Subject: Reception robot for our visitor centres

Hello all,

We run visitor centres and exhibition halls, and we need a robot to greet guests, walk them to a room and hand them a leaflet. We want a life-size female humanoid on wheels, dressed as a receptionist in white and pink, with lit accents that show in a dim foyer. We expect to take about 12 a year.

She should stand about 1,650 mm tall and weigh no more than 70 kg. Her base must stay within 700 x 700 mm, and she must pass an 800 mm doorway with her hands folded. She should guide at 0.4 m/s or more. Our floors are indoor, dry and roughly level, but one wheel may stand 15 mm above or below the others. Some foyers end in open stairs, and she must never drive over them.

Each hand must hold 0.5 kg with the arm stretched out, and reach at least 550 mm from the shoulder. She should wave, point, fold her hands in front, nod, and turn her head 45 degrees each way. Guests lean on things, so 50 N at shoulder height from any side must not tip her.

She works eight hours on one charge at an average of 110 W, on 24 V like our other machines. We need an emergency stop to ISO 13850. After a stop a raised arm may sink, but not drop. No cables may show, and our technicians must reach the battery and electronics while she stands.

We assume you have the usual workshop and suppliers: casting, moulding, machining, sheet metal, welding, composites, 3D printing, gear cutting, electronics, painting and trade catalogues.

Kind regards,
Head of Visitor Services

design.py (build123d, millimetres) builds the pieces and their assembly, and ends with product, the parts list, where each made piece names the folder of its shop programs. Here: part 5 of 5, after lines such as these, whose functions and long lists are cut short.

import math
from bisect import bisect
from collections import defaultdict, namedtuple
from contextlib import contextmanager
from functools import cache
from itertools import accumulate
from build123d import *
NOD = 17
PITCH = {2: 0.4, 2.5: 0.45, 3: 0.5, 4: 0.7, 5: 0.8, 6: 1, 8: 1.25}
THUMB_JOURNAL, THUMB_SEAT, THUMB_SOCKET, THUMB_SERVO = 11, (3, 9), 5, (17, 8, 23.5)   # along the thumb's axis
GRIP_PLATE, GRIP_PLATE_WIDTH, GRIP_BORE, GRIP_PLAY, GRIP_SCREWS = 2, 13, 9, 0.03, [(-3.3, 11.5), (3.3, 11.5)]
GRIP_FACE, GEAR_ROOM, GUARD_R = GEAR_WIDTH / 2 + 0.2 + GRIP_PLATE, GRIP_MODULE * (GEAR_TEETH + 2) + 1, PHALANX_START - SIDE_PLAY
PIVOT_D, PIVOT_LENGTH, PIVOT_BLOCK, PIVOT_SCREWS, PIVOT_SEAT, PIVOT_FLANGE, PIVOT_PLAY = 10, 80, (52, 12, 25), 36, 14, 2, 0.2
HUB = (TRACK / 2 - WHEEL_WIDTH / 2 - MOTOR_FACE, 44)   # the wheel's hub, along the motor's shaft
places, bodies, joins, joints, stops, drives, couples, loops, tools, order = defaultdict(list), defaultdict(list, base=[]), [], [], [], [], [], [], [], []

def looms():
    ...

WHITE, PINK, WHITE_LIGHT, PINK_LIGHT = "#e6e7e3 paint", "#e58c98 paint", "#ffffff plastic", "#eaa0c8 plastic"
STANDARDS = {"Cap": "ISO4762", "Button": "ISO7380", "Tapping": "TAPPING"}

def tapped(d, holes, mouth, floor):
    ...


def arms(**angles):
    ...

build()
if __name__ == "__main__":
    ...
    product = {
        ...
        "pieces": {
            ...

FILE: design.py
            "Gear motor shaft": {"bought": "brushless gear motor 24 V 60 W, 50:1 gearbox, Hall encoder, power-off brake", "finish": "steel", "material": "steel",
                                 "grams": 110, "threads": tapped(5, [(0, 0)], HUB[1] - 0.5, HUB[1] - 14)},
            "Wheel": {"bought": "drive wheel 150 x 40, polyurethane tyre on an aluminium hub, bore 15 with keyway", "finish": "black rubber",
                      "material": "aluminium", "grams": 850},
            "Wheel key": {"bought": "parallel key DIN 6885 5 x 5 x 25", "finish": "steel", "material": "steel", "grams": 5},
            "Wheel washer": {"bought": "mudguard washer 5.3 x 20", "finish": "zinc steel", "material": "steel", "grams": 3},
            "Castor plate": {"bought": "swivel castor 50 mm, 40 kg, plate 50 x 50", "finish": "zinc steel", "material": "steel", "grams": 70},
            "Castor fork": {"bought": "swivel castor 50 mm, 40 kg, plate 50 x 50", "finish": "zinc steel", "material": "steel", "grams": 65},
            "Castor wheel": {"bought": "swivel castor 50 mm, 40 kg, plate 50 x 50", "finish": "grey rubber", "grams": 45},
            "Bridge spacer": {"bought": "steel spacer 12 x 6.4 x 18", "finish": "zinc steel", "material": "steel", "grams": 11},
            "Pivot bush": {"bought": "flanged bush of oiled sintered bronze 10 x 14 x 14, flange 18 x 2", "finish": "bronze", "material": "sintered bronze", "grams": 8},
            "Pivot pin": {"bought": "shoulder screw ISO 7379 10 x 80, M8, 12.9, ground", "finish": "blackened steel", "material": "steel", "grams": 64,
                          "threads": [{"male": True, "d": 8, "pitch": PITCH[8], "from": [0, 0, -PIVOT_LENGTH], "to": [0, 0, -PIVOT_LENGTH - 13]}]},
            "Pivot washer": {"bought": "ISO7089 M8"},
            "Pivot nut": {"bought": "ISO7040 M8"},
            "Board spacer": {"bought": "nylon spacer 6 x 3.2 x 8", "finish": "white plastic", "material": "PA6", "grams": 0.2},
            "Battery pad": {"bought": "self-adhesive EPDM foam strip 30 x 3", "finish": "black rubber", "material": "foam", "grams": 3},
            "Loom grommet": {"bought": "rubber sleeve grommet for a hole of 24", "finish": "black rubber", "material": "rubber", "grams": 5},
            "Battery": {"bought": "LiFePO4 battery pack 24 V 40 Ah with 40 A BMS protection, fuse and thermistor", "finish": "#27468c plastic", "grams": 9500},
            "Computer": {"bought": "fanless computer 24 V 25 W with Wi-Fi, IMU, USB, CAN, two isolated RS-485 ports, isolated 24 V digital inputs and outputs, and audio amplifier", "finish": "aluminium", "grams": 620},
            "Wheel driver": {"bought": "two-channel brushless motor driver 24 V 2 x 10 A with brake outputs, brake release supply input, enable input, CAN", "finish": "black paint", "grams": 260},
            "Contactor": {"bought": "two-pole DC contactor 2 x 30 A with mirror contact, 24 V coil", "finish": "black plastic", "grams": 190},
            "Safety relay": {"bought": "safety relay 24 V 2 W, two channels, monitored manual reset, contacts instant and 0.5 s off-delayed", "finish": "#e0c020 plastic", "grams": 200},
            "Converter": {"bought": "DC-DC converter 24 V to 12 V 3 A", "finish": "aluminium", "grams": 70},
            "Scanner": {"bought": "laser scanner 12 V 4 W, 20 m", "finish": "black plastic", "grams": 190},
            "Camera": {"bought": "wide-angle USB camera module 5 V, 34 x 34", "finish": "black plastic", "grams": 15},
            "Head camera": {"bought": "pinhole USB camera module 5 V, 80 degrees", "finish": "black plastic", "grams": 3},
            "USB hub": {"bought": "USB 2.0 hub module 5 V, four ports on keyed plugs", "finish": "green plastic", "grams": 4},
            "Microphone": {"bought": "USB microphone module 5 V, 6 mm capsule with amplifier and converter", "finish": "black plastic", "grams": 1},
            "Ranger": {"bought": "ultrasonic range sensor 5 V, RS-485", "finish": "black plastic", "grams": 12},
            "Toe sensor": {"bought": "infrared range sensor 5 V, RS-485", "finish": "black plastic", "grams": 2},
            "Rear ranger": {"bought": "ultrasonic range sensor 5 V with one transducer, 100 degrees wide, RS-485", "finish": "black plastic", "grams": 7},
            "Drop sensor": {"bought": "infrared time-of-flight range sensor 5 V, 100 readings a second, RS-485", "finish": "black plastic", "grams": 3},
            "LED ring": {"bought": "LED ring 12 V 0.5 W, 72 mm", "finish": WHITE_LIGHT, "grams": 6},
            "Eye light": {"bought": "round USB LED backlight 5 V 0.3 W, 40 mm", "finish": WHITE_LIGHT, "grams": 8},
            "Speaker": {"bought": "loudspeaker 31 mm, 4 ohm 3 W", "finish": "black plastic", "grams": 18},
            "Main switch": {"bought": "SWITCH rocker"},
            "Charge socket": {"bought": "panel socket M16, 3 poles, 10 A", "finish": "chrome", "material": "brass", "grams": 16,
                              "threads": [{"male": True, "d": 16, "pitch": 1, "from": [0, 0, 0], "to": [0, 0, -16]}]},
            "Charge socket nut": {"bought": "panel nut M16 x 1", "finish": "chrome", "material": "brass", "grams": 3,
                                  "threads": [{"male": False, "d": 16, "pitch": 1, "from": [0, 0, 0], "to": [0, 0, 3]}]},
            "Stop button": {"bought": "latching emergency stop button 22 mm, two break contacts", "finish": "#c0281e plastic", "grams": 40,
                            "threads": [{"male": True, "d": 22, "pitch": 1, "from": [0, 0, 0], "to": [0, 0, -16]}]},
            "Stop button nut": {"bought": "panel nut M22 x 1", "finish": "black plastic", "grams": 2,
                                "threads": [{"male": False, "d": 22, "pitch": 1, "from": [0, 0, 0], "to": [0, 0, 4]}]},
            "Reset button": {"bought": "push button 16 mm, 24 V 2 A, one make contact", "finish": "#2858b0 plastic", "grams": 12,
                             "threads": [{"male": True, "d": 16, "pitch": 1, "from": [0, 0, 0], "to": [0, 0, -14]}]},
            "Brake button": {"bought": "push button 16 mm, 24 V 2 A, one make contact", "finish": "black plastic", "grams": 12,
                             "threads": [{"male": True, "d": 16, "pitch": 1, "from": [0, 0, 0], "to": [0, 0, -14]}]},
            "Button nut": {"bought": "panel nut M16 x 1", "finish": "chrome", "material": "brass", "grams": 3,
                           "threads": [{"male": False, "d": 16, "pitch": 1, "from": [0, 0, 0], "to": [0, 0, 3]}]},
            "Grip servo case": {"bought": "micro servo 7.4 V with encoder, RS-485 driver and 25T spline, 0.8 N m stall", "finish": "#8c1d1d paint", "material": "aluminium", "grams": 20,
                                "threads": [{"male": False, "d": 2, "pitch": PITCH[2], "from": [GRIP_FACE, y, z], "to": [GRIP_FACE + 5, y, z]} for y, z in GRIP_SCREWS]},
            "Grip servo output": {"bought": "micro servo 7.4 V with encoder, RS-485 driver and 25T spline, 0.8 N m stall", "finish": "steel", "material": "steel", "grams": 3,
                                  "threads": tapped(3, [(0, 0)], 0.2, 7)},
            "Pinion washer": {"bought": "ISO7089 M3"},
            "Thumb servo case": {"bought": "flat micro servo 7.4 V with encoder and RS-485 driver, 0.5 N m stall", "finish": "#8c1d1d paint", "material": "aluminium", "grams": 9},
            "Thumb servo output": {"bought": "flat micro servo 7.4 V with encoder and RS-485 driver, 0.5 N m stall", "finish": "steel", "material": "steel", "grams": 1,
                                   "threads": [{"male": False, "d": 2.5, "pitch": PITCH[2.5], "from": [THUMB_SOCKET, 0, 0], "to": [THUMB_SOCKET + 6, 0, 0]}]},
            "Hand converter": {"bought": "DC-DC converter 24 V to 7.4 V 3 A, with keyed bus plugs in and out", "finish": "green plastic", "grams": 3},
            "Knuckle shaft": {"bought": "stainless shaft 6 x 76 with two flats, 4 across", "finish": "stainless steel", "material": "stainless steel", "grams": 13},
            "Anchor rod": {"bought": "ground stainless rod 2 x 35", "finish": "stainless steel", "material": "stainless steel", "grams": 0.9},
            "Link pin": {"bought": "ISO2338 2x6"},
            "Finger pin": {"bought": "stainless hinge pin 2 x 14, knurled for 3 at one end", "finish": "stainless steel", "material": "stainless steel", "grams": 0.35},
            "Guide pin": {"bought": "spring pin ISO 8752 4 x 8", "finish": "blackened steel", "material": "spring steel", "grams": 0.5},
            "Torso dowel": {"bought": "spring pin ISO 8752 6 x 16", "finish": "blackened steel", "material": "spring steel", "grams": 2.2},
            **{name: {"bought": f"{STANDARDS[name.split()[0]]} {name.split()[2]}"} for name in places if " screw " in name},
        },
        "bodies": dict(bodies), "joins": joins, "joints": joints, "stops": stops, "couples": couples, "loops": loops, "drives": drives, "tools": tools, "order": order,
        "rolls": {"along": [0, -1, 0], "wheels": [["left wheel", "Wheel-1"], ["right wheel", "Wheel-2"],
                                                  ["left castor wheel", "Castor wheel-1"], ["right castor wheel", "Castor wheel-2"]]},
        # Supply rails
        #   24 V battery, 40 Ah, 40 A: two cores of 4 mm2 and a 60 A plug to the power board; all loads at their peak draw 30 A. The charge socket feeds it through F4 (10 A).
        #     The power board drives the enable line to 22 V from the logic rail. The charger's plug grounds the socket's third pole, and the line falls to 0 V:
        #     that blocks the wheel driver and tells the computer.
        #   24 V logic, F1 (5 A) and the main switch: computer 1 A, converter 0.8 A, safety relay 0.1 A, contactor's coil 0.2 A.
        #   24 V wheels, F2 (15 A) and the contactor's first pole: 6.3 A rated and 12.5 A peak, in 1.5 mm2 and a 30 A plug. The brakes close when this rail is cut.
        #   24 V column, F3 (20 A) and the contactor's second pole: 14.9 A peak, in 2.5 mm2 and 23 A plugs, to the bus board, which fuses each arm at 7 A and the neck at 2 A.
        #     An arm with its hand draws 3.3 A rated and 6.6 A peak, through a 10 A plug and 0.75 mm2; the leads between servos are torsion cable, 2 x 0.5 mm2 and a pair, with 8 A plugs at both ends.
        #   24 V brake release, F5 (2 A), ahead of the main switch: while the brake button is held it opens the wheel brakes, and a stopped robot can be pushed.
        #   12 V, converter, 3 A: scanner 0.3 A, eleven LED tapes and six LED rings 1.2 A.  7.4 V, a converter in each palm, 3 A: grip and thumb servos.
        #   5 V, computer's USB, 3 A: cameras, microphone, range sensors, eyes.
        # Stop
        #   The stop button's two break contacts go to the safety relay. Its instant contact tells the computer, which ramps all drives down; 0.5 s later it drops the contactor.
        #   Only the reset button closes it again, and only if the contactor's mirror contact shows that it had opened. The computer can drop it too, but not close it alone.
        #   With the column's rail cut, the bus board shorts it through 0.47 ohm: the motors brake, and a raised arm sinks at about 30 degrees a second.
        # Drives and sensors
        #   Wheel motors, their Hall encoders and power-off brakes: the wheel driver's two channels and brake outputs, one cable each; CAN from the computer.
        #   Arm and neck servos, each with its own driver and absolute encoder: three RS-485 chains from the bus board, from servo to servo,
        #     through the hollow shafts, which are bushed at both ends, and round the hinges. No lead twists by more than 300 degrees a metre.
        #     An arm's chain ends at the hand's converter, which passes the bus on to the grip and thumb servos; the nod servo has no onward lead.
        #     Rated torque asks 46 mN m of a large servo's motor (8 N m / 250 / 0.7) and 23 mN m of a small one's.
        #   Scanner and five cameras: a cable each to the computer. Rangers, toe and drop sensors: its second RS-485 port, in four chains, one in each lobe and two in the tail.
        #     A drop sensor that loses the floor, or a ranger or toe sensor that finds something in the way, stops the wheels; if they run on, the computer drops the contactor.
        #     Backward, and in a turn on the spot, the tail moves at 0.25 m/s at most.
        #   Speakers, USB microphone, chest and waist lights: the data and light looms up the column to the bus board, then a cable each. Their returns stay apart from the servos'.
        #   Eye lights and head camera: a port each of the head's USB hub. Ear rings: a 12 V lead of their own from the bus board's head plug.
        # Each cable holds all the cores of its unit, but for the battery's and the contactor's single ones, and ends in a keyed plug; plugs and ties are left out
        # The base's heat leaves through the tail's slots, and up the column through the vents in the back.
        "cables": looms(),
        "show": [{"light": True, "seconds": 0.3},
                 {"move": {"roll": 300, "neck nod": -14, **arms(pitch=32, roll=24, twist=30)}, "seconds": 1.2},
                 {"move": {"neck nod": -NOD - 5, **arms(pitch=10, roll=70, twist=0, elbow=10, forearm=-85, grip=0, thumb=-10)}, "seconds": 1.3},
                 {"move": {"neck pan": 40, **arms(pitch=70, roll=30, twist=-20, elbow=80, forearm=0, grip=55, thumb=45)}, "seconds": 1.3},
                 {"move": arms(grip=40, thumb=15), "seconds": 0.3},
                 {"move": {"neck pan": 0, **arms(grip=75)}, "seconds": 0.5},
                 {"move": {"neck pan": -30, "neck nod": -10, **arms(pitch=32, roll=24, twist=30, elbow=66, forearm=10, grip=20, thumb=5)}, "seconds": 1.1},
                 {"move": {name: 0 for name in ("neck pan", "neck nod", *arms(pitch=0, roll=0, twist=0, elbow=0, forearm=0, grip=0, thumb=0))}, "seconds": 1}],
        "spec": {"size": [None, None, 1650], "grams": 60000, "volts": 24, "watts": 110, "run_hours": 8},   # the mass is an estimate
    }
